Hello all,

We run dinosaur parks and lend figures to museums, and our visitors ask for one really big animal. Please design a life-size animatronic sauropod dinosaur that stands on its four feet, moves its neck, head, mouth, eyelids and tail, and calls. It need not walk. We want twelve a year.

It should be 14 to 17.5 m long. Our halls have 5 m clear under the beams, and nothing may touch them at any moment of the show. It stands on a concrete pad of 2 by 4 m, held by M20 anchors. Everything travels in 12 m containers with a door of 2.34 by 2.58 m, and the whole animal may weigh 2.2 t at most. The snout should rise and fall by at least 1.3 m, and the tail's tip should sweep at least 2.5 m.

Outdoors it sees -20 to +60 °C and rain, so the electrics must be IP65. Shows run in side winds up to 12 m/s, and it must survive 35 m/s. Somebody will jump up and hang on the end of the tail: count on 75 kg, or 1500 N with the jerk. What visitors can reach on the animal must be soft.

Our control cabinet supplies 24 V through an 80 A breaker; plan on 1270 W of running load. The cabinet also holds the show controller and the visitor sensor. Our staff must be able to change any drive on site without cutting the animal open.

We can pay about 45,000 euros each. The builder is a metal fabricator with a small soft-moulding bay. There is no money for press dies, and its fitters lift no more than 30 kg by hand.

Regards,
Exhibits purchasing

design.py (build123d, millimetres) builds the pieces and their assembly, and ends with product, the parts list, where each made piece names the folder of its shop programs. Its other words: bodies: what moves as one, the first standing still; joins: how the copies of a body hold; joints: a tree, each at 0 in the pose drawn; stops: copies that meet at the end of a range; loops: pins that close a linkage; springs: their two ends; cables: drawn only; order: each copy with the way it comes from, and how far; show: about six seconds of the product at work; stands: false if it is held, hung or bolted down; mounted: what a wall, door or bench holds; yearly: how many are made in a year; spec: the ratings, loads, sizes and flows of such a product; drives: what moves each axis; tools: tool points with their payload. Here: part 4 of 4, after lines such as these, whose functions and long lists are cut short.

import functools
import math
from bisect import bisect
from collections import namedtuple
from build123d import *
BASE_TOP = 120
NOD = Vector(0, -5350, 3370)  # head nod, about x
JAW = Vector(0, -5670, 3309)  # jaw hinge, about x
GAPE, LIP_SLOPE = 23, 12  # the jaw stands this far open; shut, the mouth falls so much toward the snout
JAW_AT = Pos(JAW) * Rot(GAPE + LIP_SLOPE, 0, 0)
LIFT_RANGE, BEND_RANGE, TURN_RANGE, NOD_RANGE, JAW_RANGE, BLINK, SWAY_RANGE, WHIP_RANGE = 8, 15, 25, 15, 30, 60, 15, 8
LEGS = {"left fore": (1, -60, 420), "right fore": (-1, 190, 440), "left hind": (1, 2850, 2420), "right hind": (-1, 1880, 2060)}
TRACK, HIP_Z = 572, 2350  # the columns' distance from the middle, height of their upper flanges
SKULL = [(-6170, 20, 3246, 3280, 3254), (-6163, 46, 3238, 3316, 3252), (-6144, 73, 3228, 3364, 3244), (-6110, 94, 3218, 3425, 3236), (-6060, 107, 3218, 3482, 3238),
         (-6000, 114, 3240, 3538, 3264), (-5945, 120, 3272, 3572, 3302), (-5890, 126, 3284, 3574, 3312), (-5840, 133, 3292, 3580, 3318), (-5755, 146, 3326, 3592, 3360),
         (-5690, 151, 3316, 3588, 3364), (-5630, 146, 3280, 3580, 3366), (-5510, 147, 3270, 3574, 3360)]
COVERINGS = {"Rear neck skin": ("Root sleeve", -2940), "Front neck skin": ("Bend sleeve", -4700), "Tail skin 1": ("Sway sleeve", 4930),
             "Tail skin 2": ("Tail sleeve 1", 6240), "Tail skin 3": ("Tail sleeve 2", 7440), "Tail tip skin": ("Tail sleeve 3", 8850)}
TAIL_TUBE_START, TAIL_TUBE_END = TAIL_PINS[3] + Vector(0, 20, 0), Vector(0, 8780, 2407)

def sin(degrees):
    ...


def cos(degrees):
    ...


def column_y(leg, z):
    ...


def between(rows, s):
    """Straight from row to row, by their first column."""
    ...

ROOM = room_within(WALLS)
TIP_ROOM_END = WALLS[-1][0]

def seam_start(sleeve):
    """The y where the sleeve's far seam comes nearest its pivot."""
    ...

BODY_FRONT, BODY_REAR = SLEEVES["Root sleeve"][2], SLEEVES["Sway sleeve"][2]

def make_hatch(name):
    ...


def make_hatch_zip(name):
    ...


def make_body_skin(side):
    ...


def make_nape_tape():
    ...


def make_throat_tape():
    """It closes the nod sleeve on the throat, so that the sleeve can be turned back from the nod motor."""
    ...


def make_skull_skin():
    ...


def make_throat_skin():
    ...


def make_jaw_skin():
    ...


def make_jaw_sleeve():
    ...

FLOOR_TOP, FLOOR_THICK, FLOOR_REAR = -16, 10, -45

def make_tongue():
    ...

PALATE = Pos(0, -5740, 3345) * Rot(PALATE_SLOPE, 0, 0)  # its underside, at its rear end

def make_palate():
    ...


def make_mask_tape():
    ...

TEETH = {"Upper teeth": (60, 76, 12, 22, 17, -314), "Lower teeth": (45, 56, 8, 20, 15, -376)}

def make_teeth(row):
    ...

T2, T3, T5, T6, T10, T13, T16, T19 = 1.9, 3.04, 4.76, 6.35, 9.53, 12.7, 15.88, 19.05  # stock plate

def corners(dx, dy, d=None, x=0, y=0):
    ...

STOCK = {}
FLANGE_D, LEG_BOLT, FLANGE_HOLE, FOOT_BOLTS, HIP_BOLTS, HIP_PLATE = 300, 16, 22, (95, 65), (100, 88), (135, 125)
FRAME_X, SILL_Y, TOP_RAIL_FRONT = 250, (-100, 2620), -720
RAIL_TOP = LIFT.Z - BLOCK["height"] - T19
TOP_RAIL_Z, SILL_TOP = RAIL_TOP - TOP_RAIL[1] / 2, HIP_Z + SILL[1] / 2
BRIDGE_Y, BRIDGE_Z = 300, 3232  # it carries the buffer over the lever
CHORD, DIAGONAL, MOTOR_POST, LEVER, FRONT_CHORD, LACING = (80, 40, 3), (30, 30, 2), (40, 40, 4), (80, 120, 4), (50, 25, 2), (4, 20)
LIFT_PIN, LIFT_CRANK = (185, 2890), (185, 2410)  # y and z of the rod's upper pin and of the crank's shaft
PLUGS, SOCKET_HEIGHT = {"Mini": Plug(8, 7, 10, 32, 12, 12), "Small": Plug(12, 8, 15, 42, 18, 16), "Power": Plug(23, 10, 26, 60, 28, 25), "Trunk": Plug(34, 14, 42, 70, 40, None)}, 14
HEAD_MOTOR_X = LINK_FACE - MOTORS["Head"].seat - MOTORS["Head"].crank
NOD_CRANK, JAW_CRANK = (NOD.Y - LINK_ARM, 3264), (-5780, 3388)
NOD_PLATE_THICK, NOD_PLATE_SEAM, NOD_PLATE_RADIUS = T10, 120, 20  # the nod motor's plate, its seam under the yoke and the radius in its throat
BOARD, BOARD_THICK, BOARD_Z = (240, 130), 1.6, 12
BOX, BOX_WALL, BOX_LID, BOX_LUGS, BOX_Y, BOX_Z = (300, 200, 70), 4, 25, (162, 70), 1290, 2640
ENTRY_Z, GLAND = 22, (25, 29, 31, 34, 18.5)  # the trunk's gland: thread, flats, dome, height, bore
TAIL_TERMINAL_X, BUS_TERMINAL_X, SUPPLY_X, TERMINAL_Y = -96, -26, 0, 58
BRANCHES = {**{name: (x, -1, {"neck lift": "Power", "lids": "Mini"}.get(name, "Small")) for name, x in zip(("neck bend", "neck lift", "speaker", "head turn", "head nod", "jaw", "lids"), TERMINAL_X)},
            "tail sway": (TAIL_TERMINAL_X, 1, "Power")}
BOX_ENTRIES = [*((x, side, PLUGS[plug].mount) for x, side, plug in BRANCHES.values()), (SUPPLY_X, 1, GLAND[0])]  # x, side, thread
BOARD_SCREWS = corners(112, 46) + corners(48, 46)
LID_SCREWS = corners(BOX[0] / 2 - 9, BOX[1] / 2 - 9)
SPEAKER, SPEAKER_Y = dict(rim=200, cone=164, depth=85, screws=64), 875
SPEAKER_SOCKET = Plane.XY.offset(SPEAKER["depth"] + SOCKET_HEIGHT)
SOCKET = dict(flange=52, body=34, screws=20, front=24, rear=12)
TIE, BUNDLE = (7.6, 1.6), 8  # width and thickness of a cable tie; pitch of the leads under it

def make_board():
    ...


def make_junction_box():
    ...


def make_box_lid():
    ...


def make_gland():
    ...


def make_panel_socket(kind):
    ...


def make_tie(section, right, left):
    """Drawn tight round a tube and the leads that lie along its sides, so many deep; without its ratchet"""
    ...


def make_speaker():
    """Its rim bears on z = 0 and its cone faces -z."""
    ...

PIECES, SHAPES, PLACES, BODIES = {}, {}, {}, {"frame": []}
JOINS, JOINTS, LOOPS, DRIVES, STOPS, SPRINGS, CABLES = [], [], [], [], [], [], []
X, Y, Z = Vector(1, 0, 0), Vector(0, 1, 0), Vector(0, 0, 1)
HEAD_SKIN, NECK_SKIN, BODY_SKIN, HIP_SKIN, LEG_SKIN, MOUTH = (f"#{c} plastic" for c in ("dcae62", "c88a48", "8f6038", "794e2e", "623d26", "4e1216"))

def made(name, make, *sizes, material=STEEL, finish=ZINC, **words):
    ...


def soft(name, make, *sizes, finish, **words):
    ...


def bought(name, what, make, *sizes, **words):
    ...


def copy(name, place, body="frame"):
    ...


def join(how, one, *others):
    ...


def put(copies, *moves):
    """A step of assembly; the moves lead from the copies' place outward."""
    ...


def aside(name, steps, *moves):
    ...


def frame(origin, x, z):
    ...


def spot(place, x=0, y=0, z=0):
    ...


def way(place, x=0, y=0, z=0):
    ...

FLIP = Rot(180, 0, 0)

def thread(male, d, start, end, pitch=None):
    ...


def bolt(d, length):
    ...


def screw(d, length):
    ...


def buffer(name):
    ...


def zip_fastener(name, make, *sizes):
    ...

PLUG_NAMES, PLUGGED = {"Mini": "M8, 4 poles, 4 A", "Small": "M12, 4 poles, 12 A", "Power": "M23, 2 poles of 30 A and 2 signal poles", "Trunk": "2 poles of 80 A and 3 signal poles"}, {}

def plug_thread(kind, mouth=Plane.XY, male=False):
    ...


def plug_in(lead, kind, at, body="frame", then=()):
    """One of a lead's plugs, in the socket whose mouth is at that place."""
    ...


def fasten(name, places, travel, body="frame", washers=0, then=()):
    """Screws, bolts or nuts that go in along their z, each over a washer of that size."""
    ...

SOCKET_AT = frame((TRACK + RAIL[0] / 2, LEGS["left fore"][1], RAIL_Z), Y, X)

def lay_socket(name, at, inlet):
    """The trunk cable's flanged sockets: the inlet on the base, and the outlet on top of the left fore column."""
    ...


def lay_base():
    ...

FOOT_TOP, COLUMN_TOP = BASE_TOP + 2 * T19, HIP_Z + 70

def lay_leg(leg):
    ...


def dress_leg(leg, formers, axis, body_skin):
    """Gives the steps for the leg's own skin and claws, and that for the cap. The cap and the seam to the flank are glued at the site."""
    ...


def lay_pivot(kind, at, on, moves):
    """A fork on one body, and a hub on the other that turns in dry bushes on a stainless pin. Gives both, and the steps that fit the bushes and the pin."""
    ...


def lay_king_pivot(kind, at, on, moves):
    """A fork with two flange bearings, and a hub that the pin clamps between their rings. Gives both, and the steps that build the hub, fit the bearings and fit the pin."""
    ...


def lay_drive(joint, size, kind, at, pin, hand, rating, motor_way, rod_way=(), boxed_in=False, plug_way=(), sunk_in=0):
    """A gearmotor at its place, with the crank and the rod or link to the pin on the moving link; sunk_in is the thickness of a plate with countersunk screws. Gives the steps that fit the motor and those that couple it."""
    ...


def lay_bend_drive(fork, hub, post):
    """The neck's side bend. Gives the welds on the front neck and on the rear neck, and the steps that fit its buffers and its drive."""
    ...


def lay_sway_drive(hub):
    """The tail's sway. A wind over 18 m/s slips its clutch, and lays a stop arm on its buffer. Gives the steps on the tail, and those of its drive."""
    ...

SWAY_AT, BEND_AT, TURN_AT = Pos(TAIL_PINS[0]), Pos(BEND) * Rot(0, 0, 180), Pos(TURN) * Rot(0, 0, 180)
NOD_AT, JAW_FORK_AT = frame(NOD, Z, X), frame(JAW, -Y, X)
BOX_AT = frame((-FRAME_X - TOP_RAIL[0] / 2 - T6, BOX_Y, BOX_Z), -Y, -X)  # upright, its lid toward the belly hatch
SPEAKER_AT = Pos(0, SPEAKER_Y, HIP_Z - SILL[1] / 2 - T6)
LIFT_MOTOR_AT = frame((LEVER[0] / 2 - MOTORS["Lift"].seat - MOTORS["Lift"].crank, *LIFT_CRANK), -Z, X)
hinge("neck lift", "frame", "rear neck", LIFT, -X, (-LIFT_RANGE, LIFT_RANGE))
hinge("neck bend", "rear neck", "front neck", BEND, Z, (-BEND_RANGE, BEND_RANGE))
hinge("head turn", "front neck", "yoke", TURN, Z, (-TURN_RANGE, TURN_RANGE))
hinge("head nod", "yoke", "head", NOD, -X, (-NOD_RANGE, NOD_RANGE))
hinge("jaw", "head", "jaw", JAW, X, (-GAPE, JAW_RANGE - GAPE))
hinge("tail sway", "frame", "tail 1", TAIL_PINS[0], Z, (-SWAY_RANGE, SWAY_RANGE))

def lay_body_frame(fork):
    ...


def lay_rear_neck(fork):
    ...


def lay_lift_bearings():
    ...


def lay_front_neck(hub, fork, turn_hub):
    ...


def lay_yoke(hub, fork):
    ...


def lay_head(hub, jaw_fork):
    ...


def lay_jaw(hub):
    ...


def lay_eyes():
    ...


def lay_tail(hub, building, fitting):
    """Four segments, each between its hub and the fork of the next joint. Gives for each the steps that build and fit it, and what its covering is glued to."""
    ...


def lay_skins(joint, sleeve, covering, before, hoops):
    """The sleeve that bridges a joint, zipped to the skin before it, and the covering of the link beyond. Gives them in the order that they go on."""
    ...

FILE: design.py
def lay_hatch(name, skins, out, finish=BODY_SKIN, body="frame"):
    tape = join("glue", copy(zip_fastener(name.replace("hatch", "zip"), make_hatch_zip, name), Pos(), body), *skins)
    return [put(tape, out * 300), put(join("glue", copy(soft(name, make_hatch, name, finish=finish), Pos(), body), tape), out * 300)]


def pulled_on(start, *stations):
    """The moves that draw a length of skin off along the middle of the neck or tail."""
    middle = [Vector(0, y, sum(between(ROOM, y)[1:3]) / 2) for y in (start, *stations)]
    return [b - a for a, b in zip(middle, middle[1:])]


# ---------------------------------------------------------------- electrics
def box_entry(x, side):
    return BOX_AT * frame((x, side * BOX[1] / 2, ENTRY_Z), Z, Y * side)


def lay_electrics():
    """The box is wired from its sockets to its board on the bench, and stays shut from then on."""
    what = "junction box 300 x 200 x 95, polycarbonate, IP66, lid with gasket"
    threads = [*(thread(False, 3, (x, y, BOARD_Z), (x, y, BOARD_Z - 8)) for x, y in BOARD_SCREWS), *(thread(False, 4, (x, y, BOX[2]), (x, y, BOX[2] - 14)) for x, y in LID_SCREWS),
               *(thread(False, d, (x, s * BOX[1] / 2, ENTRY_Z), (x, s * (BOX[1] / 2 - BOX_WALL), ENTRY_Z), 1.5) for x, s, d in BOX_ENTRIES)]
    bought("Junction box", "base of a " + what, make_junction_box, material="PC", finish="light grey plastic", grams=650, threads=threads)
    bought("Junction box lid", "lid of a " + what, make_box_lid, material="PC", finish="light grey plastic", grams=380)
    bought("Gland M25", "cable gland M25 x 1.5, IP68", make_gland, material="PA6", finish="black plastic", grams=20, threads=[thread(True, GLAND[0], (0, 0, 0), (0, 0, -8), 1.5)])
    made("Distribution board", make_board, material="FR4", finish="green plastic")
    steps, plugs = [put(copy("Junction box", BOX_AT)), put(copy("Gland M25", box_entry(SUPPLY_X, 1)), Z * 40)], []
    for lead, (x, side, kind) in BRANCHES.items():
        bought(f"{kind} socket", f"panel socket, {PLUG_NAMES[kind]}, keyed, IP67", make_panel_socket, kind, material="brass C360", finish="steel",
               threads=[thread(True, PLUGS[kind].mount, (0, 0, 0), (0, 0, -8), 1.5), plug_thread(kind, Plane.XY.offset(SOCKET_HEIGHT))])
        steps.append(put(copy(f"{kind} socket", box_entry(x, side)), Z * (side * 40)))
        plugs.append(plug_in(lead, kind, box_entry(x, side) * Pos(0, 0, SOCKET_HEIGHT)))
    steps += [put(copy("Distribution board", BOX_AT * Pos(0, 0, BOARD_Z)), X * -100), *fasten(screw(3, 8), [BOX_AT * Pos(x, y, BOARD_Z + BOARD_THICK) for x, y in BOARD_SCREWS], 80),
              put(copy("Junction box lid", BOX_AT * Pos(0, 0, BOX[2])), X * -60), *fasten(screw(4, 35), [BOX_AT * Pos(x, y, BOX[2] + BOX_LID) for x, y in LID_SCREWS], 60)]
    bought("Speaker", "active speaker 24 V 60 W, 200 mm, with MP3 player and keyed socket, IP65", make_speaker, material="ABS", finish="black plastic", grams=2200, threads=[plug_thread("Small", SPEAKER_SOCKET)])
    return [*aside("junction box", steps, X * -600), *fasten(screw(5, 10), [BOX_AT * Pos(x, y, 5) for x, y in corners(*BOX_LUGS)], 120), *plugs,
            put(copy("Speaker", SPEAKER_AT), Z * -200, X * 900), *fasten(screw(5, 10), [SPEAKER_AT * Pos(x, y, -5) * FLIP for x, y in corners(SPEAKER["screws"], SPEAKER["screws"])], 60),
            plug_in("speaker", "Small", SPEAKER_AT * SPEAKER_SOCKET.location, then=[Z * 100, Y * 60, X * 900])]


# The leads are tied along these tubes, and hang in a loop from one to the next: tube, its body, leads deep at its +x and -x side, y of the ties
TIES = {"Left brace tie": ("Brace-1", "frame", 0, 2, (-120, -380)), "Right brace tie": ("Brace-6", "frame", 1, 0, (-120, -380)),
        "Root tie": ("Lower neck chord-1", "rear neck", 2, 1, (-1060, -1600)), "Rear neck tie": ("Lower neck chord-1", "rear neck", 2, 0, (-2300, -2670)),
        "Front neck tie": ("Lower front chord-1", "front neck", 2, 0, (-3515, -3815, -4415, -4640))}


def tie_places(name):
    """Each has its x across the animal and its z forward along the tube."""
    tube, _, number = TIES[name][0].rpartition("-")
    at = PLACES[tube][int(number) - 1]
    along = way(at, x=1)
    return [frame(at.position + along * ((y - at.position.Y) / along.Y), X, along) for y in TIES[name][-1]]


def lay_ties():
    steps = []
    for name, (tube, body, right, left, _) in TIES.items():
        bought(name, "cable tie 7.6 x 370, weatherproof", make_tie, STOCK[tube.rpartition("-")[0]].section, right, left, material="PA6", finish="black plastic", flexible=True)
        steps.append({"put": [join("tie", copy(name, at, body), tube) for at in tie_places(name)], "in_place": "tied"})
    return steps

# ---------------------------------------------------------------- the whole animal
def lay_skeleton():
    sway_fork, sway_hub, sway_hub_steps, sway_bearings, sway_pin = lay_king_pivot("Sway", SWAY_AT, "frame", "tail 1")
    order, ribs = lay_body_frame(sway_fork)
    sway_arms, sway_motor, sway_rod = lay_sway_drive(sway_hub)
    order += [*lay_electrics(), *sway_motor, *sway_bearings]

    rating = {"rated": 2900, "peak": 3480, "speed": 3, "brake": True}  # 1.27 N m x 900 x 0.38, through a lever 6.8 times the crank; the peak at the driver's 25 A
    # The lift motor goes in from below, by the brisket hatch; the neck is propped while it is out.
    lift_motor, lift_rod = lay_drive("neck lift", "Lift", "Lift", LIFT_MOTOR_AT, Vector(LEVER[0] / 2, *LIFT_PIN), 1, rating, [Y * 45, Z * -900], [X * 25, Y * 90, Z * -1400], True)
    bend_fork, bend_hub, bend_hub_steps, bend_bearings, bend_pin = lay_king_pivot("King", BEND_AT, "rear neck", "front neck")
    truss, rear_cage, rear_hoops, post = lay_rear_neck(bend_fork)
    bend_arms, bend_shelf, bend_motor, bend_rod = lay_bend_drive(bend_fork, bend_hub, post)
    balance, block_bolts = lay_lift_bearings()
    order += [*lift_motor, *aside("rear neck", [*truss, *bend_shelf, *rear_cage, *bend_motor, *bend_bearings, *balance], Z * 5, Y * -2200), *block_bolts, *lift_rod,
              put(copy(buffer("Buffer"), Pos(0, BRIDGE_Y + 20, BRIDGE_Z)), Z * -30)]

    turn_fork, turn_hub, turn_bushes, turn_pin = lay_pivot("Long", TURN_AT, "front neck", "yoke")
    front, front_cage, front_hoops, turn_lever, (turn_motor, turn_rod) = lay_front_neck(bend_hub, turn_fork, turn_hub)
    order += [*aside("front neck", [*bend_hub_steps, *front, *front_cage, *bend_arms, *turn_motor], Y * -300), *bend_pin, *bend_rod]

    nod_fork, nod_hub, nod_bushes, nod_pin = lay_pivot("Short", NOD_AT, "yoke", "head")
    jaw_fork, jaw_hub, jaw_bushes, jaw_pin = lay_pivot("Short", JAW_FORK_AT, "head", "jaw")
    PLACES["Short hub"][-1] = JAW_AT * Pos(-JAW) * PLACES["Short hub"][-1]
    yoke, yoke_hoops = lay_yoke(turn_hub, nod_fork)
    head, eye_plate, upper_rod, nod_link_pin = lay_head(nod_hub, jaw_fork)
    jaw, jaw_plate, lower_rod, jaw_link_pin = lay_jaw(jaw_hub)
    rating = {"rated": 80, "peak": 140, "speed": 16}  # 0.19 N m x 300 x 0.4, through a lever 3.5 times the crank; the clutch sets the peak
    nod_motor, nod_link = lay_drive("head nod", "Head", "Link", frame((HEAD_MOTOR_X, *NOD_CRANK), Y, X), nod_link_pin, 1, rating, [Y * -40, Z * -300], sunk_in=NOD_PLATE_THICK)
    rating = {"rated": 15, "peak": 28, "speed": 60}  # 0.13 N m x 70 x 0.5, through a lever 3.4 times the crank. The sleeve asks 6 N m
    jaw_motor, jaw_link = lay_drive("jaw", "Jaw", "Link", frame((HEAD_MOTOR_X, *JAW_CRANK), Y, X) * Rot(0, 0, 180), jaw_link_pin, -1, rating, [Z * 250], [Vector(0, 60, -40), X * 200])
    order += [*aside("yoke", [*yoke, turn_lever, *turn_bushes, *nod_motor], Y * -200), *turn_pin, *turn_rod,
              *aside("head", [*head, *nod_bushes, *jaw_motor, *lay_eyes()], Y * -400), *nod_pin, *nod_link]
    jaw_steps = [*aside("jaw", [*jaw, *jaw_bushes], way(JAW_AT, y=-40, z=-60), Z * -300), *jaw_pin, *jaw_link]
    tail = lay_tail(sway_hub, sway_hub_steps + sway_arms, sway_pin + sway_rod)
    return order, jaw_steps, tail, dict(ribs=ribs, rear=rear_hoops, front=front_hoops, yoke=yoke_hoops, eye_plate=eye_plate, upper_rod=upper_rod, jaw_plate=jaw_plate, lower_rod=lower_rod)


def dress_neck(bones, flanks):
    rear = lay_skins("neck lift", "Root sleeve", "Rear neck skin", flanks, bones["rear"])
    front = lay_skins("neck bend", "Bend sleeve", "Front neck skin", rear[-1:], bones["front"])
    turn = lay_skins("head turn", "Turn sleeve", None, front[-1:], [])
    nod, = lay_skins("head nod", "Nod sleeve", None, [turn[-1], *bones["yoke"]], [])
    stations = (BODY_FRONT, -1200, COVERINGS["Rear neck skin"][1], -2950, -3450, COVERINGS["Front neck skin"][1], -4710, -5150)
    steps = [put(skin, *pulled_on(y, -5500), Y * (-2200 if skin in (rear[-1], front[-1]) else -1200)) for skin, y in zip(rear + front + turn, stations)]
    return [*steps, put(nod, Vector(0, -900, 30)), *lay_hatch("Neck hatch", rear[-1:], -X, NECK_SKIN, "rear neck")], nod


def dress_head(bones, nod_sleeve):
    bought("Throat tape", "hook-and-loop tape, sew-on", make_throat_tape, material="PET", finish=NECK_SKIN, flexible=True)
    hem = join("glue", copy("Throat tape", Pos(), "head"), nod_sleeve)
    throat = join("glue", copy(soft("Throat skin", make_throat_skin, finish=NECK_SKIN), Pos(), "head"), hem)
    palate = join("glue", copy(soft("Palate", make_palate, finish=MOUTH), PALATE, "head"), bones["upper_rod"])
    bought("Mask tape", "hook-and-loop tape, self-adhesive", make_mask_tape, material="PET", finish=MOUTH, flexible=True)
    bought("Nape tape", "hook-and-loop tape, sew-on", make_nape_tape, material="PET", finish=HEAD_SKIN, flexible=True)
    tape, seam = join("glue", copy("Mask tape", PALATE, "head"), palate), join("glue", copy("Nape tape", Pos(), "head"), throat, nod_sleeve)
    skull = join("glue", copy(soft("Skull skin", make_skull_skin, finish=HEAD_SKIN), Pos(), "head"), tape, seam)
    tongue = join("glue", copy(soft("Tongue", make_tongue, finish=MOUTH), JAW_AT, "jaw"), bones["jaw_plate"], bones["lower_rod"])
    chin = join("glue", copy(soft("Jaw skin", make_jaw_skin, finish=HEAD_SKIN), JAW_AT, "jaw"), bones["jaw_plate"], tongue)
    sleeve = join("glue", copy(soft("Jaw sleeve", make_jaw_sleeve, finish=NECK_SKIN), Pos(), "head"), throat, chin)
    next(j for j in JOINTS if j["name"] == "jaw")["flexes"] = sleeve
    places = {"Upper teeth": (PALATE * Rot(0, 180, 0), "head", palate), "Lower teeth": (JAW_AT * Pos(0, 0, FLOOR_TOP), "jaw", tongue)}
    upper, lower = (join("glue", copy(made(row, make_teeth, row, material="rubber", finish="#efe3c4 plastic"), at * Pos(0, TEETH[row][-1]), body), gum) for row, (at, body, gum) in places.items())
    return [put(palate, way(PALATE, z=-30), Y * -500), put(tape, way(PALATE, y=-500)), put(hem, Z * -300), put(throat, Z * -300), put(seam, Y * -10, Z * 300), put(skull, Z * 500),
            put(tongue, way(JAW_AT, y=-600)), put(chin, way(JAW_AT, z=-300)), put(sleeve, Vector(0, 30, -250)),
            put(upper, Z * -50, Y * -200), put(lower, way(JAW_AT, z=40), Y * -200)]


# It ships in three parts, each through a container's door: the base with its legs, the body with neck and head (9.7 m), and the tail (5.6 m), which parts at its zip, pin and rod.
# With the root and sway sleeves turned back, the body hangs by its four lifting lugs under a spreader beam, whose slings pass between the hoops.
def lay_animal():
    order, jaw, tail, bones = lay_skeleton()
    flanks = {s: join("glue", copy(soft(f"{name} body skin", make_body_skin, s, finish=BODY_SKIN), Pos()), *bones["ribs"][s]) for s, name in ((1, "Left"), (-1, "Right"))}
    join("glue", *flanks.values())
    hatches = [step for name in ("Chest hatch", "Belly hatch", "Rump hatch") for step in lay_hatch(name, [flanks[-1]], -X)] + lay_hatch("Brisket hatch", flanks.values(), -Z)
    neck, nod_sleeve = dress_neck(bones, flanks.values())
    order += [*tail[0][0], *lay_ties(), *(put(skin, X * (s * 1000)) for s, skin in flanks.items()), *hatches, *neck, *jaw, *dress_head(bones, nod_sleeve)]
    before = list(flanks.values())
    for k, (fitting, hoops) in enumerate(tail):
        covering = list(COVERINGS)[2 + k]
        skins = lay_skins(f"tail joint {k}" if k else "tail sway", COVERINGS[covering][0], covering, before, hoops)
        off = pulled_on(seam_start(COVERINGS[covering][0]), min(COVERINGS[covering][1], TIP_ROOM_END))[0].normalized() * 1900
        order += [*fitting * bool(k), *(put(skin, off) for skin in skins)]
        before = skins[-1:]
    # The base lies on trestles while its legs are bolted on from below. The foot bolts stay snug until the hip bolts are in, and the caps go on last.
    (stand, lugs), hips, caps = lay_base(), [], []
    for leg, (side, y, _) in LEGS.items():
        steps, fixing, formers, axis = lay_leg(leg)
        skin, cap = dress_leg(leg, formers, axis, flanks[side])
        stand += [*aside(f"{leg} leg", steps + skin, Z * 200),
                  *fasten(bolt(LEG_BOLT, 45), [Pos(*p, BASE_TOP) * FLIP for p in corners(*FOOT_BOLTS, x=side * TRACK, y=y)], 200, washers=f"heavy {LEG_BOLT}")]
        hips, caps = hips + fixing, caps + [cap]
    return [*aside("stand", stand + lay_socket("Base socket", SOCKET_AT, True)), *aside("animal", order, Z * 800), *hips, *caps], lugs


ORDER, ANCHORED = lay_animal()


# ---------------------------------------------------------------- the harness
def run(body, *points):
    return [(body, Vector(p), None) for p in points]


def shifted(points, k):
    """The k-th lead of a bundle that lies two by two."""
    return [(body, p + Vector((k % 2 - 0.5) * BUNDLE, 0, (k // 2 - 0.5) * (BUNDLE + 1)), heading) for body, p, heading in points]


def under_ties(name, side):
    """The middle of the leads at that side of the tube, under each tie."""
    tube, body, right, left, _ = TIES[name]
    out = STOCK[tube.rpartition("-")[0]].section[0] / 2 + (right if side > 0 else left) * BUNDLE / 2 + 1
    return [(body, spot(at, side * out), way(at, z=1)) for at in tie_places(name)]


def from_plug(lead, end):
    """The first few millimetres of a lead, out of its plug at the box or at the far end."""
    body, tail, heading = sorted(PLUGGED[lead], key=lambda plug: (plug[1] - BOX_AT.position).length)[end]
    return [(body, tail, heading), (body, tail + heading * 12, heading)]


def backward(points):
    return [(body, p, heading and -heading) for body, p, heading in points[::-1]]


def elbow(start, toward, radius):
    """The points of a quarter turn that follow the start; three diameters' radius at least."""
    body, p, heading = start
    return [(body, p + (heading * sin(a) + toward * (1 - cos(a))) * radius, heading * cos(a) + toward * sin(a)) for a in (30, 60, 90)]


def in_box(x, side, reach):
    """From a terminal on the board toward the wall before it."""
    return [("frame", spot(BOX_AT, x, side * y, ENTRY_Z), way(BOX_AT, y=side)) for y in (TERMINAL_Y + 4, BOX[1] / 2 + reach)]


def cable(d, *points):
    spots = [p for _, p, _ in points]
    headings = [given or ((p - spots[k - 1]).normalized() + (spots[k + 1] - p).normalized()).normalized() for k, (_, p, given) in enumerate(points)]
    CABLES.append({"d": d, "finish": "black rubber", "through": [[body, list(p), list(heading)] for (body, p, _), heading in zip(points, headings)]})


def lead(name, d, *points):
    """A branch: its wires inside the box, and its lead from plug to plug. Those that leave the box downward turn in over the sill."""
    (x, side, _), start = BRANCHES[name], from_plug(name, 0)
    cable(d, *in_box(x, side, -8))
    turn = elbow(start[1], X, start[1][1].Z - SILL_TOP - 16) if side < 0 else elbow(start[1], Y, 42)
    cable(d, *start, *turn, *points, *backward(from_plug(name, 1)))


def lay_harness():
    leg = "left fore"
    up, top = Vector(0, column_y(leg, 1) - column_y(leg, 0), 1).normalized(), Vector(TRACK, column_y(leg, COLUMN_TOP), COLUMN_TOP)
    inlet, outlet = ("frame", spot(SOCKET_AT, z=-SOCKET["rear"]), -X), ("frame", Vector(-FRAME_X - 68, BOX_Y, RAIL_TOP - 40), Z)
    cable(18, inlet, *elbow(inlet, Z, 56), ("frame", Vector(TRACK - 8, LEGS[leg][1], FOOT_TOP), Z), ("frame", Vector(TRACK, column_y(leg, 400), 400), up),
          ("frame", top + up * (T10 - SOCKET["rear"]), up))
    over_rails = run("frame", (-120, 1255, 2958), (0, 1225, 2950), (250, 1170, 2940), (350, 1100, 2915), (430, 920, 2810), (490, 700, 2700), (545, 540, 2650))
    cable(18, *in_box(SUPPLY_X, 1, 40), outlet, *elbow(outlet, X, 80), *over_rails, *backward(from_plug("trunk", 0)))
    cable(3, ("frame", spot(BOX_AT, SUPPLY_X - 8, BOX[1] / 2 - 10, ENTRY_Z), way(BOX_AT, -1, -1).normalized()),
          ("frame", spot(BOX_AT, BUS_TERMINAL_X, TERMINAL_Y + 4, ENTRY_Z - 2), way(BOX_AT, y=-1)))  # the trunk's RS-485 pair
    lead("neck lift", 11, *run("frame", (-195, 1354, 2408), (-150, 1350, 2320), (-140, 1240, 2220), (-120, 800, 2110), (-80, 480, 2035)))
    lead("speaker", 6, *run("frame", (-190, 1305, 2440), (-90, 1150, 2485), (-12, 925, 2492)))
    lead("tail sway", 10, *run("frame", (-322, 1570, 2845), (-305, 1760, 2800), (-170, 1950, 2790), (-70, 2300, 2805), (-54, 2520, 2860)))

    def to_neck(s, ties):
        """Over the sill ties, up the front brace, in a deep loop under the lift shaft, and out along the lower chord."""
        return [*run("frame", (s * 150, 1060, 2416), (s * 160, 780, 2414), (s * 170, 420, 2412), (s * 182, 20, 2416)), *under_ties(ties, -s),
                *run("frame", (s * 196, -465, 2680), (s * 168, -570, 2595)), *run("rear neck", (s * 135, -715, 2525), (s * 100, -860, 2585), (s * 68, -965, 2740)), *under_ties("Root tie", s)]
    lead("neck bend", 9, *run("frame", (-195, 1365, 2445), (-155, 1250, 2465)), *to_neck(-1, "Right brace tie"), *run("rear neck", (-64, -1900, 2930), (-150, -2160, 3040)))
    front_ties = under_ties("Front neck tie", 1)
    to_front = [*run("frame", (-60, 1240, 2412), (90, 1200, 2412)), *to_neck(1, "Left brace tie"), *under_ties("Rear neck tie", 1), *run("rear neck", (114, -2930, 3100)),
                *run("front neck", (130, -3130, 3028), (66, -3350, 3100)), *front_ties[:2]]
    to_yoke = [*to_front, *front_ties[2:], *run("front neck", (74, -4930, 3300)), *run("yoke", (96, -5060, 3232), (72, -5160, 3300))]
    to_head = [*to_yoke, *run("yoke", (52, -5240, 3390), (44, -5290, 3418)), *run("head", (14, -5370, 3440), (2, -5480, 3410))]
    lead("head turn", 7, *shifted(to_front, 0), *run("front neck", (28, -3990, 3158), (6, -4200, 3160), (-66, -4370, 3180)))
    lead("head nod", 7, *shifted(to_yoke[:-1], 1), *run("yoke", (40, -5150, 3255), (-16, -5180, 3276)))
    in_snout = elbow(from_plug("jaw", 1)[1], Vector(-0.6, 0, -0.8), 26)
    in_snout += elbow(in_snout[-1], Y, 26)
    lead("jaw", 7, *shifted(to_head, 2), *run("head", (-50, -5640, 3416), (-66, -5730, 3420), (-72, -5810, 3400), (-62, -5900, 3372)), *backward(in_snout))
    lead("lids", 5, *shifted(to_head, 3), *run("head", (2, -5545, 3440)))


# Supply: the control cabinet beside the path is left out. It holds the residual-current device, the 220 V to 24 V supply of 2 kW with its 80 A breaker, the show controller, the infrared sensor's
#   input and the latching stop button, whose contactor cuts the 24 V; the lift's brake then closes, and the worms hold the other axes.
# Only 24 V enters the figure; its steel is bonded to the site's earth under an anchor nut.
# Trunk cable (2 x 16 mm2 and an RS-485 pair): base socket, up the left fore column to the hip socket; from the trunk plug to J1 (24 V), J2 (0 V) and J11 (RS-485) of the distribution board.
# 24 V rail: with motors and drivers at 80 %, 53 A when all give their rated power and 70 A when all are at their peak; sockets, trunk and board bear 75 A or more. One blade fuse a branch.
# Each gearmotor holds its driver and output sensor. Its lead carries 24 V, 0 V and RS-485, and has a keyed plug at the box and at the motor. Peak current, fuse and terminal:
#   neck lift with its brake 25 A, 30 A (J4, two poles a core; M23, 4 mm2); tail sway 17 A, 20 A (J10; M23, 2.5 mm2); neck bend 10 A, 10 A (J3); head turn and nod 5.5 A, 7.5 A (J6, J7);
#   jaw 4 A, 5 A (J8); speaker 2.5 A, 5 A (J5).
# 12 V rail, 1 A, from the board's step-down converter: eyelids (J9). Their lead alone has M8 plugs, which fit no 24 V socket.
lay_harness()

SHOW = [{"move": {"neck lift": 5, "neck bend": 14, "head turn": 20, "head nod": 12, "jaw": -GAPE, "tail sway": 10, "tail joint 1": 3, "tail joint 2": 3, "tail joint 3": 2}, "seconds": 3},
        {"move": {"left lid": BLINK, "jaw": 6}, "seconds": 0.75},
        {"move": {"left lid": 0, "head nod": 4, "tail joint 1": -1, "tail joint 2": -1, "tail joint 3": -1}, "seconds": 0.75},
        {"move": {"neck lift": -4, "neck bend": -14, "head turn": -22, "head nod": -12, "jaw": -18, "tail sway": -14, "tail joint 1": -3, "tail joint 2": -3, "tail joint 3": -2}, "seconds": 4.5},
        {"move": {"neck lift": 0, "neck bend": 0, "head turn": 0, "head nod": 0, "jaw": 0, "tail sway": 0, "tail joint 1": 0, "tail joint 2": 0, "tail joint 3": 0}, "seconds": 3.5}]


def gale(on, newtons, y, z):
    return {"on": on, "newtons": newtons, "way": [1, 0, 0], "at": [0, y, z]}


# A visitor of 75 kg who jumps at the tail's end, with twice that weight; and a side wind of 35 m/s (750 Pa, Cd 0.8) on all that lies beyond the neck bend, the head turn, the sway
# and the first two tail joints, and on the largest hoops under the sleeves.
# The skin only sheds rain: each electric unit is sealed by itself.
LOADS = [{"on": "Tail 4 tube-1", "newtons": 1500, "way": [0, 0, -1], "at": list(TAIL_TUBE_END)}, gale("Upper front chord-1", 800, -4480, 3345), gale("Head tube-1", 260, -5585, NOD.Z),
         gale("Tail 2 tube-1", 1500, 5530, 2805), gale("Tail 3 tube-1", 820, 6650, 2742), gale("Tail 3 tube-1", 440, 7490, 2637),
         *({"on": hoop, "newtons": 120, "way": [1, 0, 0]} for hoop in ("Root sleeve hoop 1-1", "Sway sleeve hoop 2-1"))]


def copies(name):
    piece = SHAPES[name]()
    return [place * piece for place in PLACES[name]]


if __name__ == "__main__":
    assembly = Compound(children=[
        *copies("Sway fork"),  # Sway fork
        *copies("Sway hub"),  # Sway hub
        *copies("Sway hub end"),  # Sway hub end
        *copies("Sway bearing"),  # Sway bearing
        *copies("Sway bearing ring"),  # Sway bearing ring
        *copies("Bolt M20x60"),  # Bolt M20x60
        *copies("Washer M20"),  # Washer M20
        *copies("Lock nut M20"),  # Lock nut M20
        *copies("Sway shim"),  # Sway shim
        *copies("Sway pin"),  # Sway pin
        *copies("Heavy washer M20"),  # Heavy washer M20
        *copies("Sill"),  # Sill
        *copies("Sill tie"),  # Sill tie
        *copies("Outrigger"),  # Outrigger
        *copies("Hip pad"),  # Hip pad
        *copies("Lift motor plate"),  # Lift motor plate
        *copies("Speaker tray"),  # Speaker tray
        *copies("Top rail"),  # Top rail
        *copies("Post"),  # Post
        *copies("Top tie"),  # Top tie
        *copies("Brace"),  # Brace
        *copies("Bearing pad"),  # Bearing pad
        *copies("Bridge post"),  # Bridge post
        *copies("Buffer bridge"),  # Buffer bridge
        *copies("Tail post"),  # Tail post
        *copies("Tail strut"),  # Tail strut
        *copies("Sway motor plate"),  # Sway motor plate
        *copies("Box tray"),  # Box tray
        *copies("Lifting lug"),  # Lifting lug
        *copies("Sway sleeve hoop 1"),  # Sway sleeve hoop 1
        *copies("Ridge plate"),  # Ridge plate
        *copies("Keel plate"),  # Keel plate
        *copies("Flank stringer"),  # Flank stringer
        *copies("Body rib 1"),  # Body rib 1
        *copies("Body rib 2"),  # Body rib 2
        *copies("Body rib 3"),  # Body rib 3
        *copies("Body rib 4"),  # Body rib 4
        *copies("Body rib 5"),  # Body rib 5
        *copies("Body rib 6"),  # Body rib 6
        *copies("Body rib 7"),  # Body rib 7
        *copies("Body rib 8"),  # Body rib 8
        *copies("Body rib 9"),  # Body rib 9
        *copies("Body rib 10"),  # Body rib 10
        *copies("Body rib 11"),  # Body rib 11
        *copies("Sway buffer"),  # Sway buffer
        *copies("Sway lever"),  # Sway lever
        *copies("Stop arm"),  # Stop arm
        *copies("Sway gearmotor"),  # Sway gearmotor
        *copies("Sway output shaft"),  # Sway output shaft
        *copies("Lift crank hub"),  # Lift crank hub
        *copies("Sway crank arm"),  # Sway crank arm
        *copies("Screw M10x25"),  # Screw M10x25
        *copies("Set screw M8x16"),  # Set screw M8x16
        *copies("Power plug"),  # Power plug
        *copies("Sway rod"),  # Sway rod
        *copies("Rod end M16"),  # Rod end M16
        *copies("Rod end ball M16"),  # Rod end ball M16
        *copies("Thin nut M16"),  # Thin nut M16
        *copies("Heavy washer M16"),  # Heavy washer M16
        *copies("Screw M16x45"),  # Screw M16x45
        *copies("Junction box"),  # Junction box
        *copies("Gland M25"),  # Gland M25
        *copies("Small socket"),  # Small socket
        *copies("Small plug"),  # Small plug
        *copies("Power socket"),  # Power socket
        *copies("Mini socket"),  # Mini socket
        *copies("Mini plug"),  # Mini plug
        *copies("Distribution board"),  # Distribution board
        *copies("Screw M3x8"),  # Screw M3x8
        *copies("Junction box lid"),  # Junction box lid
        *copies("Screw M4x35"),  # Screw M4x35
        *copies("Screw M5x10"),  # Screw M5x10
        *copies("Speaker"),  # Speaker
        *copies("Lift gearmotor"),  # Lift gearmotor
        *copies("Lift output shaft"),  # Lift output shaft
        *copies("Lift crank arm"),  # Lift crank arm
        *copies("Lift rod"),  # Lift rod
        *copies("King fork"),  # King fork
        *copies("King hub"),  # King hub
        *copies("King hub end"),  # King hub end
        *copies("Flange bearing"),  # Flange bearing
        *copies("Flange bearing ring"),  # Flange bearing ring
        *copies("Bolt M14x45"),  # Bolt M14x45
        *copies("Washer M14"),  # Washer M14
        *copies("Lock nut M14"),  # Lock nut M14
        *copies("Shim"),  # Shim
        *copies("King pin"),  # King pin
        *copies("Upper neck chord"),  # Upper neck chord
        *copies("Lower neck chord"),  # Lower neck chord
        *copies("Neck diagonal 1"),  # Neck diagonal 1
        *copies("Neck diagonal 2"),  # Neck diagonal 2
        *copies("Neck diagonal 3"),  # Neck diagonal 3
        *copies("Neck diagonal 4"),  # Neck diagonal 4
        *copies("Neck diagonal 5"),  # Neck diagonal 5
        *copies("Neck motor post"),  # Neck motor post
        *copies("Balance lever"),  # Balance lever
        *copies("Lift shaft"),  # Lift shaft
        *copies("Neck cheek"),  # Neck cheek
        *copies("Lift lug"),  # Lift lug
        *copies("Rear neck hoop 1"),  # Rear neck hoop 1
        *copies("Rear neck hoop 2"),  # Rear neck hoop 2
        *copies("Rear neck hoop 3"),  # Rear neck hoop 3
        *copies("Rear neck hoop 4"),  # Rear neck hoop 4
        *copies("Rear neck hoop 5"),  # Rear neck hoop 5
        *copies("Rear neck hoop 6"),  # Rear neck hoop 6
        *copies("Rear neck upper stringer"),  # Rear neck upper stringer
        *copies("Rear neck lower stringer"),  # Rear neck lower stringer
        *copies("Root sleeve hoop 1"),  # Root sleeve hoop 1
        *copies("Root sleeve hoop 2"),  # Root sleeve hoop 2
        *copies("Root sleeve hoop 3"),  # Root sleeve hoop 3
        *copies("Root sleeve hoop 4"),  # Root sleeve hoop 4
        *copies("Swing lever"),  # Swing lever
        *copies("Bend stop plate"),  # Bend stop plate
        *copies("Stop bar"),  # Stop bar
        *copies("Buffer pad"),  # Buffer pad
        *copies("Buffer"),  # Buffer
        *copies("Striker"),  # Striker
        *copies("Swing motor plate"),  # Swing motor plate
        *copies("Swing gearmotor"),  # Swing gearmotor
        *copies("Swing output shaft"),  # Swing output shaft
        *copies("Swing crank"),  # Swing crank
        *copies("Screw M8x25"),  # Screw M8x25
        *copies("Set screw M6x12"),  # Set screw M6x12
        *copies("Swing rod"),  # Swing rod
        *copies("Rod end M12"),  # Rod end M12
        *copies("Rod end ball M12"),  # Rod end ball M12
        *copies("Thin nut M12"),  # Thin nut M12
        *copies("Heavy washer M12"),  # Heavy washer M12
        *copies("Screw M12x35"),  # Screw M12x35
        *copies("Bend sleeve hoop 1"),  # Bend sleeve hoop 1
        *copies("Stud M16x290"),  # Stud M16x290
        *copies("Pillow block"),  # Pillow block
        *copies("Pillow block ring"),  # Pillow block ring
        *copies("Set screw M8x8"),  # Set screw M8x8
        *copies("Counterweight"),  # Counterweight
        *copies("Washer M16"),  # Washer M16
        *copies("Lock nut M16"),  # Lock nut M16
        *copies("Bolt M16x40"),  # Bolt M16x40
        *copies("Long fork"),  # Long fork
        *copies("Long hub"),  # Long hub
        *copies("Bush"),  # Bush
        *copies("Long pin"),  # Long pin
        *copies("Upper front chord"),  # Upper front chord
        *copies("Lower front chord"),  # Lower front chord
        *copies("Front neck lacing"),  # Front neck lacing
        *copies("Turn motor plate"),  # Turn motor plate
        *copies("Front neck hoop 1"),  # Front neck hoop 1
        *copies("Front neck hoop 2"),  # Front neck hoop 2
        *copies("Front neck hoop 3"),  # Front neck hoop 3
        *copies("Front neck hoop 4"),  # Front neck hoop 4
        *copies("Front neck hoop 5"),  # Front neck hoop 5
        *copies("Front neck hoop 6"),  # Front neck hoop 6
        *copies("Front neck upper stringer"),  # Front neck upper stringer
        *copies("Front neck lower stringer"),  # Front neck lower stringer
        *copies("Bend sleeve hoop 2"),  # Bend sleeve hoop 2
        *copies("Bend sleeve hoop 3"),  # Bend sleeve hoop 3
        *copies("Turn sleeve hoop 1"),  # Turn sleeve hoop 1
        *copies("Turn lever"),  # Turn lever
        *copies("Head gearmotor"),  # Head gearmotor
        *copies("Head output shaft"),  # Head output shaft
        *copies("Turn crank"),  # Turn crank
        *copies("Screw M5x12"),  # Screw M5x12
        *copies("Set screw M5x8"),  # Set screw M5x8
        *copies("Turn rod"),  # Turn rod
        *copies("Rod end M8"),  # Rod end M8
        *copies("Rod end ball M8"),  # Rod end ball M8
        *copies("Thin nut M8"),  # Thin nut M8
        *copies("Heavy washer M8"),  # Heavy washer M8
        *copies("Short fork"),  # Short fork
        *copies("Short hub"),  # Short hub
        *copies("Short pin"),  # Short pin
        *copies("Yoke tube"),  # Yoke tube
        *copies("Nod motor plate"),  # Nod motor plate
        *copies("Yoke hoop 1"),  # Yoke hoop 1
        *copies("Turn sleeve hoop 2"),  # Turn sleeve hoop 2
        *copies("Head tube"),  # Head tube
        *copies("Eye plate"),  # Eye plate
        *copies("Upper lip rod"),  # Upper lip rod
        *copies("Skull keel"),  # Skull keel
        *copies("Link boss"),  # Link boss
        *copies("Jaw tube"),  # Jaw tube
        *copies("Jaw plate"),  # Jaw plate
        *copies("Lower lip rod"),  # Lower lip rod
        *copies("Link crank"),  # Link crank
        *copies("Countersunk screw M5x20"),  # Countersunk screw M5x20
        *copies("Nod link"),  # Nod link
        *copies("Link bush"),  # Link bush
        *copies("Shoulder screw 10"),  # Shoulder screw 10
        *copies("Jaw gearmotor"),  # Jaw gearmotor
        *copies("Jaw output shaft"),  # Jaw output shaft
        *copies("Jaw link"),  # Jaw link
        *copies("Lid gearmotor"),  # Lid gearmotor
        *copies("Lid output shaft"),  # Lid output shaft
        *copies("Screw M3x10"),  # Screw M3x10
        *copies("Lid crank"),  # Lid crank
        *copies("Set screw M3x6"),  # Set screw M3x6
        *copies("Left eyelid"),  # Left eyelid
        *copies("Insert M3"),  # Insert M3
        *copies("Lid link"),  # Lid link
        *copies("Shoulder screw 4"),  # Shoulder screw 4
        *copies("Eye spacer"),  # Eye spacer
        *copies("Eye"),  # Eye
        *copies("Screw M5x40"),  # Screw M5x40
        *copies("Right eyelid"),  # Right eyelid
        *copies("Tail 1 tube"),  # Tail 1 tube
        *copies("Tail 1 hoop 1"),  # Tail 1 hoop 1
        *copies("Tail 1 hoop 2"),  # Tail 1 hoop 2
        *copies("Tail 1 hoop 3"),  # Tail 1 hoop 3
        *copies("Tail 1 hoop 4"),  # Tail 1 hoop 4
        *copies("Tail 1 upper stringer"),  # Tail 1 upper stringer
        *copies("Tail 1 lower stringer"),  # Tail 1 lower stringer
        *copies("Sway sleeve hoop 2"),  # Sway sleeve hoop 2
        *copies("Sway sleeve hoop 3"),  # Sway sleeve hoop 3
        *copies("Sway sleeve hoop 4"),  # Sway sleeve hoop 4
        *copies("Deep fork"),  # Deep fork
        *copies("Deep hub"),  # Deep hub
        *copies("Deep pin"),  # Deep pin
        *copies("Tail 1 fork post"),  # Tail 1 fork post
        *copies("Stop plate 1"),  # Stop plate 1
        *copies("Spring tab 1"),  # Spring tab 1
        *copies("Flat buffer"),  # Flat buffer
        *copies("Tail spring 1"),  # Tail spring 1
        *copies("Tail sleeve 1 hoop 1"),  # Tail sleeve 1 hoop 1
        *copies("Tail 2 tube"),  # Tail 2 tube
        *copies("Tail 2 hoop 1"),  # Tail 2 hoop 1
        *copies("Tail 2 hoop 2"),  # Tail 2 hoop 2
        *copies("Tail 2 hoop 3"),  # Tail 2 hoop 3
        *copies("Tail 2 upper stringer"),  # Tail 2 upper stringer
        *copies("Tail 2 lower stringer"),  # Tail 2 lower stringer
        *copies("Tail sleeve 1 hoop 2"),  # Tail sleeve 1 hoop 2
        *copies("Tail sleeve 1 hoop 3"),  # Tail sleeve 1 hoop 3
        *copies("Tall fork"),  # Tall fork
        *copies("Tall hub"),  # Tall hub
        *copies("Tall pin"),  # Tall pin
        *copies("Tail 2 fork post"),  # Tail 2 fork post
        *copies("Stop plate 2"),  # Stop plate 2
        *copies("Spring tab 2"),  # Spring tab 2
        *copies("Tail spring 2"),  # Tail spring 2
        *copies("Tail sleeve 2 hoop 1"),  # Tail sleeve 2 hoop 1
        *copies("Tail 3 tube"),  # Tail 3 tube
        *copies("Tail 3 hoop 1"),  # Tail 3 hoop 1
        *copies("Tail 3 hoop 2"),  # Tail 3 hoop 2
        *copies("Tail 3 hoop 3"),  # Tail 3 hoop 3
        *copies("Tail 3 upper stringer"),  # Tail 3 upper stringer
        *copies("Tail 3 lower stringer"),  # Tail 3 lower stringer
        *copies("Tail sleeve 2 hoop 2"),  # Tail sleeve 2 hoop 2
        *copies("Tail sleeve 2 hoop 3"),  # Tail sleeve 2 hoop 3
        *copies("Tail sleeve 3 hoop 1"),  # Tail sleeve 3 hoop 1
        *copies("Stop plate 3"),  # Stop plate 3
        *copies("Spring tab 3"),  # Spring tab 3
        *copies("Small buffer pad"),  # Small buffer pad
        *copies("Small buffer"),  # Small buffer
        *copies("Small striker"),  # Small striker
        *copies("Tail spring 3"),  # Tail spring 3
        *copies("Tail sleeve 3 hoop 2"),  # Tail sleeve 3 hoop 2
        *copies("Tail 4 tube"),  # Tail 4 tube
        *copies("Tail 4 hoop 1"),  # Tail 4 hoop 1
        *copies("Tail 4 hoop 2"),  # Tail 4 hoop 2
        *copies("Tail sleeve 3 hoop 3"),  # Tail sleeve 3 hoop 3
        *copies("Tail sleeve 3 hoop 4"),  # Tail sleeve 3 hoop 4
        *copies("Tail cap"),  # Tail cap
        *copies("Left body skin"),  # Left body skin
        *copies("Right body skin"),  # Right body skin
        *copies("Chest zip"),  # Chest zip
        *copies("Chest hatch"),  # Chest hatch
        *copies("Belly zip"),  # Belly zip
        *copies("Belly hatch"),  # Belly hatch
        *copies("Rump zip"),  # Rump zip
        *copies("Rump hatch"),  # Rump hatch
        *copies("Brisket zip"),  # Brisket zip
        *copies("Brisket hatch"),  # Brisket hatch
        *copies("Root zip"),  # Root zip
        *copies("Root sleeve"),  # Root sleeve
        *copies("Rear neck skin"),  # Rear neck skin
        *copies("Bend zip"),  # Bend zip
        *copies("Bend sleeve"),  # Bend sleeve
        *copies("Front neck skin"),  # Front neck skin
        *copies("Turn zip"),  # Turn zip
        *copies("Turn sleeve"),  # Turn sleeve
        *copies("Nod sleeve"),  # Nod sleeve
        *copies("Neck zip"),  # Neck zip
        *copies("Neck hatch"),  # Neck hatch
        *copies("Left brace tie"),  # Left brace tie
        *copies("Right brace tie"),  # Right brace tie
        *copies("Root tie"),  # Root tie
        *copies("Rear neck tie"),  # Rear neck tie
        *copies("Front neck tie"),  # Front neck tie
        *copies("Throat skin"),  # Throat skin
        *copies("Palate"),  # Palate
        *copies("Mask tape"),  # Mask tape
        *copies("Nape tape"),  # Nape tape
        *copies("Throat tape"),  # Throat tape
        *copies("Skull skin"),  # Skull skin
        *copies("Tongue"),  # Tongue
        *copies("Jaw skin"),  # Jaw skin
        *copies("Jaw sleeve"),  # Jaw sleeve
        *copies("Upper teeth"),  # Upper teeth
        *copies("Lower teeth"),  # Lower teeth
        *copies("Sway zip"),  # Sway zip
        *copies("Sway sleeve"),  # Sway sleeve
        *copies("Tail skin 1"),  # Tail skin 1
        *copies("Tail zip 1"),  # Tail zip 1
        *copies("Tail sleeve 1"),  # Tail sleeve 1
        *copies("Tail skin 2"),  # Tail skin 2
        *copies("Tail zip 2"),  # Tail zip 2
        *copies("Tail sleeve 2"),  # Tail sleeve 2
        *copies("Tail skin 3"),  # Tail skin 3
        *copies("Tail zip 3"),  # Tail zip 3
        *copies("Tail sleeve 3"),  # Tail sleeve 3
        *copies("Tail tip skin"),  # Tail tip skin
        *copies("Left base rail"),  # Left base rail
        *copies("Base end rail"),  # Base end rail
        *copies("Right base rail"),  # Right base rail
        *copies("Base cross member"),  # Base cross member
        *copies("Foot plate"),  # Foot plate
        *copies("Anchor lug"),  # Anchor lug
        *copies("Cable liner"),  # Cable liner
        *copies("Foot flange"),  # Foot flange
        *copies("Left fore column"),  # Left fore column
        *copies("Gusset"),  # Gusset
        *copies("Ankle former"),  # Ankle former
        *copies("Shin former"),  # Shin former
        *copies("Knee former"),  # Knee former
        *copies("Hip flange"),  # Hip flange
        *copies("Hip ledge"),  # Hip ledge
        *copies("Column cap"),  # Column cap
        *copies("Hip socket"),  # Hip socket
        *copies("Screw M4x10"),  # Screw M4x10
        *copies("Trunk plug"),  # Trunk plug
        *copies("Left fore leg skin"),  # Left fore leg skin
        *copies("Left fore hip cap"),  # Left fore hip cap
        *copies("Claw"),  # Claw
        *copies("Bolt M16x45"),  # Bolt M16x45
        *copies("Right fore column"),  # Right fore column
        *copies("Right fore leg skin"),  # Right fore leg skin
        *copies("Right fore hip cap"),  # Right fore hip cap
        *copies("Left hind column"),  # Left hind column
        *copies("Left hind leg skin"),  # Left hind leg skin
        *copies("Left hind hip cap"),  # Left hind hip cap
        *copies("Right hind column"),  # Right hind column
        *copies("Right hind leg skin"),  # Right hind leg skin
        *copies("Right hind hip cap"),  # Right hind hip cap
        *copies("Base socket"),  # Base socket
    ])

product = {
    "name": "Animatronic sauropod", "yearly": 12, "pieces": PIECES, "bodies": BODIES, "joins": JOINS, "joints": JOINTS, "loops": LOOPS, "stops": STOPS, "springs": SPRINGS,
    "drives": DRIVES, "tools": [{"on": "Skull skin-1", "at": [0, SKULL[0][0], SKULL[0][-1]], "payload_kg": 0}], "cables": CABLES, "order": ORDER, "show": SHOW, "stands": False, "mounted": ANCHORED,
    "spec": {"grams": 1600000, "size": [1780, 15020, 3680], "volts": 24, "watts": 1270, "ip": 65, "loads": LOADS},
}
